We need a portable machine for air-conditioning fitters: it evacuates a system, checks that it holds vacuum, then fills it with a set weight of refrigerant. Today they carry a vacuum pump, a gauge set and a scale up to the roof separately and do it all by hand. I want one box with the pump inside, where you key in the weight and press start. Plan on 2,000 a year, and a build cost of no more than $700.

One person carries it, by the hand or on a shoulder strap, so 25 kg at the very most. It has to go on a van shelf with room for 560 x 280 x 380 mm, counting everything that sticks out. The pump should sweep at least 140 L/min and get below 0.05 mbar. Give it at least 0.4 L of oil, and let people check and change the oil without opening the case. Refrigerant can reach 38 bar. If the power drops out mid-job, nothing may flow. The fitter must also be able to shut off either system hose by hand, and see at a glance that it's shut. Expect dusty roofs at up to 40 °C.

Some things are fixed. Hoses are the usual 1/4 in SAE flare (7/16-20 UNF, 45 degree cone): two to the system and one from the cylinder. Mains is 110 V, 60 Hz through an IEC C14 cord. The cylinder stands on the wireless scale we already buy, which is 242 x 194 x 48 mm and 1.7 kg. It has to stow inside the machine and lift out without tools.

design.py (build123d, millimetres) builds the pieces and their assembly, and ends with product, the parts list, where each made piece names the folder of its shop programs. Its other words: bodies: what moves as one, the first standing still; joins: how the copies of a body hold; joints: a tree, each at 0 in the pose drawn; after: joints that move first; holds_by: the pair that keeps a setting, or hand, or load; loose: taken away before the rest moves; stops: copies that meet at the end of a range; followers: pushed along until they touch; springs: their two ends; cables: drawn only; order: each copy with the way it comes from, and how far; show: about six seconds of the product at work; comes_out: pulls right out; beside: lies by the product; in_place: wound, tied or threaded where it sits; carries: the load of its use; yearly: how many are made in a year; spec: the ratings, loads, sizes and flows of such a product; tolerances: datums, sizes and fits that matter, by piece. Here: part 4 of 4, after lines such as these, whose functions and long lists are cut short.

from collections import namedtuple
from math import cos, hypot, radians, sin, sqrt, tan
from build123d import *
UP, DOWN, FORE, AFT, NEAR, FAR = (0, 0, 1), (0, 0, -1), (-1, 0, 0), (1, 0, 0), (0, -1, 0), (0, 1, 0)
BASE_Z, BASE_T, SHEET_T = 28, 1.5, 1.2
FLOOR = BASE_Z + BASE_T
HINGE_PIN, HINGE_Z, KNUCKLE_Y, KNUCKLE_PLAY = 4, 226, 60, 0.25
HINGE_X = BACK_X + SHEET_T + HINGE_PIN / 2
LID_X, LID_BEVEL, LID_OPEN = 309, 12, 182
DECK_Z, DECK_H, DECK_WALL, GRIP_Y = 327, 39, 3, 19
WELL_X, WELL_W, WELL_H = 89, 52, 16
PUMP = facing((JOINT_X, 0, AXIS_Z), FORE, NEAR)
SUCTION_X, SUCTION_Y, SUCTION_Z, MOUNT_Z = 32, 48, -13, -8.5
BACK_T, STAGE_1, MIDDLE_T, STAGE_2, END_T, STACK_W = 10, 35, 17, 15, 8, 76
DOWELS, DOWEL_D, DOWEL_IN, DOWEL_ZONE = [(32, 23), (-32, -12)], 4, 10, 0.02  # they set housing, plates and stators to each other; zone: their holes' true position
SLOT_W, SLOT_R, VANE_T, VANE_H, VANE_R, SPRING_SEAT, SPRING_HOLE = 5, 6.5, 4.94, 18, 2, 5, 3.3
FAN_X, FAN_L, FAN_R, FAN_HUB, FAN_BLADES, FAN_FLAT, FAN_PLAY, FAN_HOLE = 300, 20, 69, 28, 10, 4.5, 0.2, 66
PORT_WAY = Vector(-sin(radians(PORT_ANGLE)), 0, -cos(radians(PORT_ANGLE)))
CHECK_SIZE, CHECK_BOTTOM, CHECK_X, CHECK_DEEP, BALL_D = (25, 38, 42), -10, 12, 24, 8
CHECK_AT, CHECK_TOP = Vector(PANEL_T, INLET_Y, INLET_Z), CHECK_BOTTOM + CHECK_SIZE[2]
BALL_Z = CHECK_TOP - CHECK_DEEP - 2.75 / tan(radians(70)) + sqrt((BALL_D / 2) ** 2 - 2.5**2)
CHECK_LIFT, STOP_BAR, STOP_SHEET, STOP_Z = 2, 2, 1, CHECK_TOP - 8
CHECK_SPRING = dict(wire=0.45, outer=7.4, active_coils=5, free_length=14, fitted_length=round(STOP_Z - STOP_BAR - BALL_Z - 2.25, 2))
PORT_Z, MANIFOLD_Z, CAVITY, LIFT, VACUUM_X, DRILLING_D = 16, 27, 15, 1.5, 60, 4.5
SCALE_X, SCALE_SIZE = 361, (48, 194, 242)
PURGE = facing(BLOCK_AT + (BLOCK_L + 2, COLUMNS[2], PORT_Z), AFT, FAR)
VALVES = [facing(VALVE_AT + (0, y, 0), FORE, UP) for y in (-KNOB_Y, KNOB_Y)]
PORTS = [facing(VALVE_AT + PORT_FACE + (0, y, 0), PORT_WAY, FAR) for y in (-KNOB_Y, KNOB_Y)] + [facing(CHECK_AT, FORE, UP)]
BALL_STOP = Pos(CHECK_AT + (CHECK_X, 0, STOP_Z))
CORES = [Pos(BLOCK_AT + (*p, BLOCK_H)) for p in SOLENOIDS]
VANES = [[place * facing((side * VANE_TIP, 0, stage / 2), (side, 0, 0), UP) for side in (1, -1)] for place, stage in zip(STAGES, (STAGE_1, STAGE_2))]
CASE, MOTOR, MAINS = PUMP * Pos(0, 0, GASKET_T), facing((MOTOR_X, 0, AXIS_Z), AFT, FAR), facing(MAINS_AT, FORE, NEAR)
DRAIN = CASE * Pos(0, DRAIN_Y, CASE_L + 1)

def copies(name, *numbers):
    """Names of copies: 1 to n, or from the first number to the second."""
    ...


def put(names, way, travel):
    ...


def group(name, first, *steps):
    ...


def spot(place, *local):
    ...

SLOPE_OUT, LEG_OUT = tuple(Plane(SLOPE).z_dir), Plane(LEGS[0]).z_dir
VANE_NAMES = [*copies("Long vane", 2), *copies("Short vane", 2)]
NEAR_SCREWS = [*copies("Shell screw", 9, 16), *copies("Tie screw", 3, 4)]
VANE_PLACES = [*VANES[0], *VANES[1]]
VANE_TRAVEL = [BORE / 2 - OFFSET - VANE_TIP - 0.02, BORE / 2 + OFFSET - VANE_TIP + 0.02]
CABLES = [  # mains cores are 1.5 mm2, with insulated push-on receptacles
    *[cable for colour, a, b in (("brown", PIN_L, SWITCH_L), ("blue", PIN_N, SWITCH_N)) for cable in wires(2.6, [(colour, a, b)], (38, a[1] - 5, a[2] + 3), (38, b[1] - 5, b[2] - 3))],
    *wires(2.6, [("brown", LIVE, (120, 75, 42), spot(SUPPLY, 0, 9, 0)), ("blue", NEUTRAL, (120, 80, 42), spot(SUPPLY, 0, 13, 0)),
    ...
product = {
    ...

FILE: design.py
    "bodies": {
        "frame": ["Base-1"],
        "shaft": ["Motor shaft-1", "Coupling-1", "First rotor-1", "Second rotor-1", "Fan-1", "Fan clip-1", *copies("Vane spring", 2)],
        **{f"vane {i}": [name] for i, name in enumerate(VANE_NAMES, 1)},
        **{f"knob {i}": [f"Knob-{i}", f"Spindle-{i}", f"Stem seal-{i}", f"Valve ball-{i}"] for i in (1, 2)},
        **{f"plunger {i}": [f"Plunger-{i}"] for i in range(1, 7)},
        "ball": ["Check ball-1"], "lid": ["Lid-1"], "rocker": ["Rocker-1"], "scale": ["Scale-1"], "cap": ["Filler cap-1", "Filter-1"], "drain": ["Drain plug-1"],
    },

    "joins": [  # taper threads take sealant; ports, drain neck, board spacers and the screws of pump and motor take thread locker; both are left off this list
        *[[name, "Base-1", "press"] for name in (*copies("Foot nut", 6), *copies("Base nut", 4), "Earth stud-1")],
        *[[f"Sheet nut-{2 * i + k}", sheet, "press"] for i, sheet in enumerate(("Bulkhead-1", "Divider-1", "Back panel-1")) for k in (1, 2)],
        *[[name, "Base-1", "tie"] for name in copies("Cable tie", 2)],
        *[[name, sheet, "crimp"] for sheet, numbers in (("Base-1", (1, 8)), ("Back panel-1", (9, 12)), ("Front panel-1", (13, 16))) for name in copies("Rivet nut", *numbers)],
        ["Shaft seal-1", "Centre housing-1", "press"], ["Filter-1", "Filler cap-1", "press"],
        *[pair for i in (1, 2) for pair in ([f"Rear dowel-{i}", "Back plate-1", "press"], [f"Front dowel-{i}", "Middle plate-1", "press"], [f"Knob-{i}", f"Spindle-{i}", "press"], [f"Magnet-{i}", "Deck-1", "glue"], [f"Strap pin-{i}", "Deck-1", "press"])],
        # each fitting's nut closes a ring on the pipe
        *[[f"{name} pipe-1", end, "crimp"] for name, ends in (("High", ("Union-1", "Elbow-1")), ("Low", ("Union-2", "Elbow-2")), ("Supply", ("Union-3", "Elbow-3")), ("Pump", ("Pump union-1", "Rear elbow-1"))) for end in ends],
        ["Oil tube-1", "Lower spigot-1", "press"], ["Oil tube-1", "Upper spigot-1", "press"], ["Purge hose-1", "Purge elbow-1", "press"], ["Hose clip-1", "Purge hose-1", "crimp"],
        ["Screen-1", "Front panel-1", "glue"], ["Pane-1", "Front panel-1", "glue"], ["Display foam-1", "Display-1", "glue"], ["Overlay-1", "Front panel-1", "glue"], ["Mains inlet-1", "Front panel-1", "snap"],
        ["Display-1", "Controller-1", "solder"], ["Capacitor-1", "Capacitor clip-1", "clamp"], ["Hinge pin-1", "Back panel-1", "crimp"],
        ["Tray-1", "Right shell-1", "rests"], ["Grip cover-1", "Deck-1", "glue"],
    ],
    "joints": [
        {"name": "pump", "type": "hinge", "on": "frame", "moves": "shaft", "at": spot(PUMP, 0, 0, 0), "axis": list(AFT)},
        *[{"name": f"vane {i}", "type": "slide", "on": "shaft", "moves": f"vane {i}", "at": list(p.position), "axis": list(Plane(p).z_dir), "range": VANE_TRAVEL} for i, p in enumerate(VANE_PLACES, 1)],
        *[{"name": name, "type": "hinge", "on": "frame", "moves": f"knob {i}", "at": list(p.position), "axis": list(AFT), "range": [-90, 0], "holds_by": [f"Stem seal-{i}", f"Gland-{i}"]}
          for i, (name, p) in enumerate(zip(("high knob", "low knob"), VALVES), 1)],
        *[{"name": f"{name} valve", "type": "slide", "on": "frame", "moves": f"plunger {i}", "at": list(p.position), "axis": list(UP), "range": [0, LIFT]}
          for i, (name, p) in enumerate(zip(("high", "low", "supply", "pump", "sensor", "purge"), CORES), 1)],
        {"name": "check", "type": "slide", "on": "frame", "moves": "ball", "at": list(CHECK_AT + (CHECK_X, 0, BALL_Z)), "axis": list(UP), "range": [0, CHECK_LIFT], "holds_by": "load"},
        {"name": "lid", "type": "hinge", "on": "frame", "moves": "lid", "at": [HINGE_X, 0, HINGE_Z], "axis": list(FAR), "range": [0, LID_OPEN], "holds_by": "hand"},  # two magnets keep it shut
        {"name": "switch", "type": "hinge", "on": "frame", "moves": "rocker", "at": spot(MAINS, 0, 14, 2), "axis": list(UP), "range": [0, 18]},
        {"name": "scale", "type": "slide", "on": "frame", "moves": "scale", "at": [SCALE_X, 0, FLOOR + BASE_Z], "axis": list(UP), "range": [0, 360], "loose": True, "after": {"lid": 110}},
        {"name": "cap", "type": "screw", "on": "frame", "moves": "cap", "at": [WELL_X, 0, DECK_Z], "axis": list(UP), "pitch": 1.5, "range": [0, 2880], "comes_out": True},
        {"name": "drain", "type": "screw", "on": "frame", "moves": "drain", "at": spot(DRAIN, 0, 0, 0), "axis": list(FORE), "pitch": 1, "range": [0, 2880], "comes_out": True},
    ],
    "stops": [
        *[{"joint": name, "at": at, "between": [f"Knob-{i}", "Front panel-1"]} for i, name in enumerate(("high knob", "low knob"), 1) for at in (-90, 0)],
        {"joint": "lid", "at": 0, "between": ["Lid-1", "Deck-1"]}, {"joint": "lid", "at": LID_OPEN, "between": ["Lid-1", "Back panel-1"]},
        {"joint": "check", "at": 0, "between": ["Check ball-1", "Check body-1"]}, {"joint": "check", "at": CHECK_LIFT, "between": ["Check ball-1", "Ball stop-1"]},
    ],
    "followers": [{"joint": f"vane {i}", "between": [name, "First stator-1" if i < 3 else "Second stator-1"], "toward": 1} for i, name in enumerate(VANE_NAMES, 1)],
    "springs": [
        *[{"copy": f"Vane spring-{i + 1}", "from": [f"vane {2 * i + 2}", spot(b, 0, 0, SPRING_SEAT - VANE_H)], "to": [f"vane {2 * i + 1}", spot(a, 0, 0, SPRING_SEAT - VANE_H)]} for i, (a, b) in enumerate(VANES)],
        {"copy": "Check spring-1", "from": ["ball", spot(BALL_STOP, 0, 0, -STOP_BAR - CHECK_SPRING["fitted_length"])], "to": ["frame", spot(BALL_STOP, 0, 0, -STOP_BAR)]},
    ],
    "cables": CABLES,
    "tolerances": {name: {"features": [{"at": [*p, z], "d": DOWEL_D, "size": "H7", "position": DOWEL_ZONE} for p in DOWELS]}  # each pair is reamed in one set-up with the piece's bore
                   for name, z in (("Centre housing", -DOWEL_IN / 2), ("Back plate", BACK_T / 2), ("First stator", STAGE_1 / 2), ("Middle plate", MIDDLE_T / 2), ("Second stator", STAGE_2 / 2), ("End plate", END_T / 2))},
    "order": [  # the leads are plugged in and tied down before the shells go on; they have no step
        {"put": ["Base-1"]},
        put([*copies("Foot nut", 4), *copies("Base nut", 2)], UP, 10), put([*copies("Foot nut", 5, 6), *copies("Base nut", 3, 4), "Earth stud-1"], DOWN, 15), put("Grommet-1", UP, 10),
        put(copies("Rivet nut", 8)[::2], NEAR, 15), put(copies("Rivet nut", 8)[1::2], FAR, 15),
        put(copies("Foot", 4), DOWN, 10), put(copies("Foot screw", 4), DOWN, 40),
        *[put(f"Earth {part}-{i}", UP, 30) for i in (1, 2) for part in ("tag", "washer", "nut")], {"put": copies("Cable tie", 2), "in_place": "tied"},
        put("Power supply-1", UP, 30), put(copies("Supply screw", 2), UP, 40),
        *[group(f"rotor {i}", rotor_name, put(f"Vane spring-{i}", way, 50), put(f"{size} vane-1", way, 25), put(f"{size} vane-2", -Vector(way), 25))
          for i, rotor_name, size, way in ((1, "First rotor-1", "Long", UP), (2, "Second rotor-1", "Short", FAR))],
        group("back plate", "Back plate-1", put(copies("Rear dowel", 2), FORE, 25), put("Suction seal-1", AFT, 15)),
        group("middle plate", "Middle plate-1", put(copies("Front dowel", 2), FORE, 30)),
        group("end", "End plate-1", put("Reed-1", FORE, 10), put("Reed stop-1", FORE, 10), put(copies("Reed screw", 2), FORE, 12)),
        group("case", "Oil case-1", put(["Sight glass-1", "Drain ring-1"], FORE, 15), put("Drain neck-1", FORE, 15), put("Drain ring-2", FORE, 10), put("Drain plug-1", FORE, 15)),
        group("purge", "Purge hose-1", put("Hose clip-1", NEAR, 14)),
        *[group(f"core {i}", [f"Solenoid core-{i}", f"Plunger-{i}"], put([f"Core seal-{i}", f"Nose seal-{i}"], DOWN, 22)) for i in range(1, 7)],
        group("block", "Solenoid block-1", put(copies("Gallery plug", 2, 3), FAR, 12), put(["Gallery plug-1", "Rear elbow-1", "Purge elbow-1"], AFT, 12),
              put(copies("Elbow", 3), FORE, 12), *[put(f"@core {i}", UP, 22) for i in range(1, 7)],
              put(copies("Coil", 6), UP, 50), put(copies("Coil nut", 6), UP, 12), put("Bracket-1", DOWN, 10), put(copies("Lock washer M4", 4), DOWN, 10), put(copies("Screw M4", 4), DOWN, 14),
              *[step for i, way in ((1, NEAR), (2, FAR)) for step in (put(copies("Coil board spacer", 2 * i - 1, 2 * i), way, 10), put(f"Coil board-{i}", way, 50), put(copies("Coil board screw", 2 * i - 1, 2 * i), way, 50))],
              put("Vacuum sensor-1", NEAR, 12), put("@purge", FAR, 20)),
        group("check", "Check body-1", put("Check ball-1", UP, 30), put("Check spring-1", UP, 25), put("Ball stop-1", UP, 20), put("Union-3", UP, 12), put("Relief valve-2", AFT, 12)),
        group("pump", "Centre housing-1", put("Shaft seal-1", FORE, 10), put("@back plate", FORE, 15), put("@rotor 1", FORE, 40), put("First stator-1", FORE, 50),
              put("@middle plate", FORE, 25), put("@rotor 2", FORE, 35), put("Second stator-1", FORE, 25), put("@end", FORE, 12), put(copies("Stack screw", 4), FORE, 100),
              put("Gasket-1", FORE, 95), put("@case", FORE, 95), put(copies("Case screw", 4), FORE, 130), put("Spigot ring-1", UP, 10), put("Lower spigot-1", UP, 15),
              put("Coupling-1", AFT, 20), put(["Motor-1", "Motor shaft-1"], AFT, 12), put(copies("Motor bolt", 4), AFT, 160), put("Fan-1", AFT, 26), put("Fan clip-1", NEAR, 80), put("Pump union-1", UP, 12), put("@block", UP, 30),
              put(copies("Lock washer M5", 4), UP, 95), put(copies("Bracket screw", 4), UP, 95), put("Relief valve-1", AFT, 12), *[put(f"{name} pipe-1", LEG_OUT, 14) for name in ("High", "Low", "Supply")], put("Pump pipe-1", UP, 40),
              put("@check", DOWN, 14), *[put([f"Mount stud-{i}", f"Mount stud-{i + 3}", f"Mount rubber-{i}"], DOWN, 14) for i in (1, 2, 3)]),
        put("@pump", UP, 45), put(copies("Mount nut", 3), DOWN, 14),
        *[group(f"spindle {i}", f"Spindle-{i}", put(f"Stem seal-{i}", FORE, 25)) for i in (1, 2)],
        *[group(f"gland {i}", f"Gland-{i}", put(f"Gland seal-{i}", AFT, 10)) for i in (1, 2)],
        *[group(f"retainer {i}", f"Retainer-{i}", put(f"Gland seal-{i + 2}", DOWN, 10)) for i in (1, 2)],
        group("valves", "Hand valve block-1", *[put(names, UP, 25) for names in (copies("Seat seal", 2), copies("Seat", 2), copies("Valve ball", 2), copies("Seat", 3, 4))],
              *[put(f"@{name} {i}", way, 30) for name, way in (("retainer", UP), ("spindle", FORE), ("gland", FORE)) for i in (1, 2)],
              put([*copies("Union", 2), *copies("Relief valve", 3, 4)], AFT, 12), put("Gallery plug-4", NEAR, 12), put("Gallery plug-5", FAR, 12),
              put("Pressure sensor-1", NEAR, 12), put("Pressure sensor-2", FAR, 12)),
        group("controller", "Controller-1", put("Display-1", SLOPE_OUT, 10), put("Display foam-1", SLOPE_OUT, 10)),
        group("front", "Front panel-1", put(copies("Rivet nut", 13, 16)[::2], NEAR, 15), put(copies("Rivet nut", 13, 16)[1::2], FAR, 15), put("Screen-1", AFT, 30),
              put(copies("Board screw", 4), SLOPE_OUT, 20), put(copies("Board spacer", 4), -Vector(SLOPE_OUT), 20), put("@controller", -Vector(SLOPE_OUT), 25),
              put(copies("Board nut", 4), -Vector(SLOPE_OUT), 12), put("Pane-1", SLOPE_OUT, 10), put("Overlay-1", SLOPE_OUT, 10), put("@valves", AFT, 45), put(copies("Gland nut", 2), FORE, 20),
              put(copies("Knob", 2), FORE, 20), put(copies("Port ring", 2), PORT_WAY, 25), put(copies("Hose port", 2), PORT_WAY, 25), put(["Mains inlet-1", "Rocker-1"], FORE, 36)),
        put("@front", FORE, 60), put(copies("Spring washer", 3, 4), DOWN, 10), put(copies("Sheet screw", 7, 8), DOWN, 14),
        put(copies("Spring washer", 2), FORE, 10), put([*copies("Screw M4", 5, 6), "Port ring-3"], FORE, 16), put("Hose port-3", FORE, 16),
        group("bulkhead", "Bulkhead-1", put(copies("Sheet nut", 2), UP, 8), put("Shroud-1", FORE, 10), put("Guard-1", AFT, 10), put(copies("Post screw", 4), AFT, 20)),
        {"put": ["@bulkhead"], "path": [[FAN_L - 0.5, 0, 0], [0, 0, 280]]}, put(copies("Lock washer M4", 5, 6), DOWN, 10), put(copies("Sheet screw", 2), DOWN, 10),
        put(copies("Foot", 5, 6), UP, 30), put(copies("Foot screw", 5, 6), UP, 40),
        group("divider", "Divider-1", put(copies("Sheet nut", 3, 4), UP, 8)), put("@divider", UP, 60), put(copies("Lock washer M4", 7, 8), DOWN, 10), put(copies("Sheet screw", 3, 4), DOWN, 10),
        group("back", "Back panel-1", put(copies("Sheet nut", 5, 6), UP, 8), put(copies("Rivet nut", 9, 12)[::2], NEAR, 15), put(copies("Rivet nut", 9, 12)[1::2], FAR, 15)),
        put("@back", UP, 60), put(copies("Lock washer M4", 9, 10), DOWN, 10), put(copies("Sheet screw", 5, 6), DOWN, 10), put("Oil tube-1", UP, 25),
        group("capacitor", "Capacitor-1", put("Capacitor clip-1", NEAR, 50)),
        group("deck", "Deck-1", put(copies("Strap pin", 2), NEAR, 125), put("Grip cover-1", DOWN, 15), put(["Upper spigot-1", *copies("Magnet", 2)], UP, 50), put("Spigot nut-1", DOWN, 30), put("Cap seal-1", UP, 15), put("@capacitor", DOWN, 20),
              put(["Starter-1", "Relay-1"], DOWN, 20), put(copies("Post screw", 7, 11), DOWN, 45), put(copies("Tie rod", 2), FAR, 205)),
        put("@deck", UP, 60), put(copies("Post screw", 5, 6), DOWN, 20),
        group("cap", "Filler cap-1", put("Filter-1", DOWN, 28)), put("@cap", UP, 20),
        put("Scale-1", UP, 280), put("Lid-1", UP, 110), put("Hinge pin-1", FAR, 200),
        put("Left shell-1", FAR, 20), put([*copies("Shell screw", 8), *copies("Tie screw", 2)], FAR, 45),
        put("Right shell-1", UP, 20), put(["Tray-1", *NEAR_SCREWS], UP, 20),  # to close the case, tray and shell go on from the near side
    ],

    "show": [
        {"move": {"lid": 110}, "seconds": 1}, {"move": {"lid": 0}, "seconds": 0.8},
        {"move": {"switch": 18, "high knob": -90, "low knob": -90}, "light": True, "seconds": 1},
        {"move": {"high valve": LIFT, "low valve": LIFT, "pump valve": LIFT, "sensor valve": LIFT}, "seconds": 0.2},
        {"move": {"pump": 1440}, "seconds": 2.5, "steady": True},
        {"move": {"low valve": 0, "pump valve": 0, "sensor valve": 0, "supply valve": LIFT, "check": CHECK_LIFT}, "seconds": 0.5},
    ],
    "carries": [{"on": ["Deck-1"], "newtons": 210, "way": list(UP)}],  # it is carried by the grip, with both shells on
    "spec": {
        "size": [None, None, 340], "grams": 21300, "volts": 110, "watts": 520,
        "mates": [[name, "7/16-20"] for name in copies("Hose port", 3)],
        "loads": [{"in": name, "bar": 42} for name in ("Solenoid block-1", "Hand valve block-1", "Check body-1", "High pipe-1", "Low pipe-1", "Supply pipe-1")],
        "flows": [{"of": "refrigerant", "bar": 42, "in": spot(PORTS[2], 0, 0, 14), "out": spot(PORTS[0], 0, 0, 14), "bore": 3,
                   "open": {"check": CHECK_LIFT, "supply valve": LIFT, "high valve": LIFT, "high knob": -90}, "shut": {"check": CHECK_LIFT, "supply valve": LIFT, "high valve": LIFT}},
                  {"of": "air", "bar": 1, "in": spot(PORTS[1], 0, 0, 14), "out": spot(PUMP, SUCTION_X, SUCTION_Y, -4), "bore": 3,
                   "open": {"low knob": -90, "low valve": LIFT, "pump valve": LIFT}, "shut": {"low knob": -90, "low valve": LIFT}},
                  {"of": "refrigerant", "bar": 42, "in": spot(PORTS[2], 0, 0, 14), "out": spot(PURGE, 0, 0, -5), "bore": 3,
                   "open": {"check": CHECK_LIFT, "supply valve": LIFT, "purge valve": LIFT}, "shut": {"check": CHECK_LIFT, "supply valve": LIFT}}],
    },
    "beside": ["Right shell-1", "Tray-1", *NEAR_SCREWS],
}
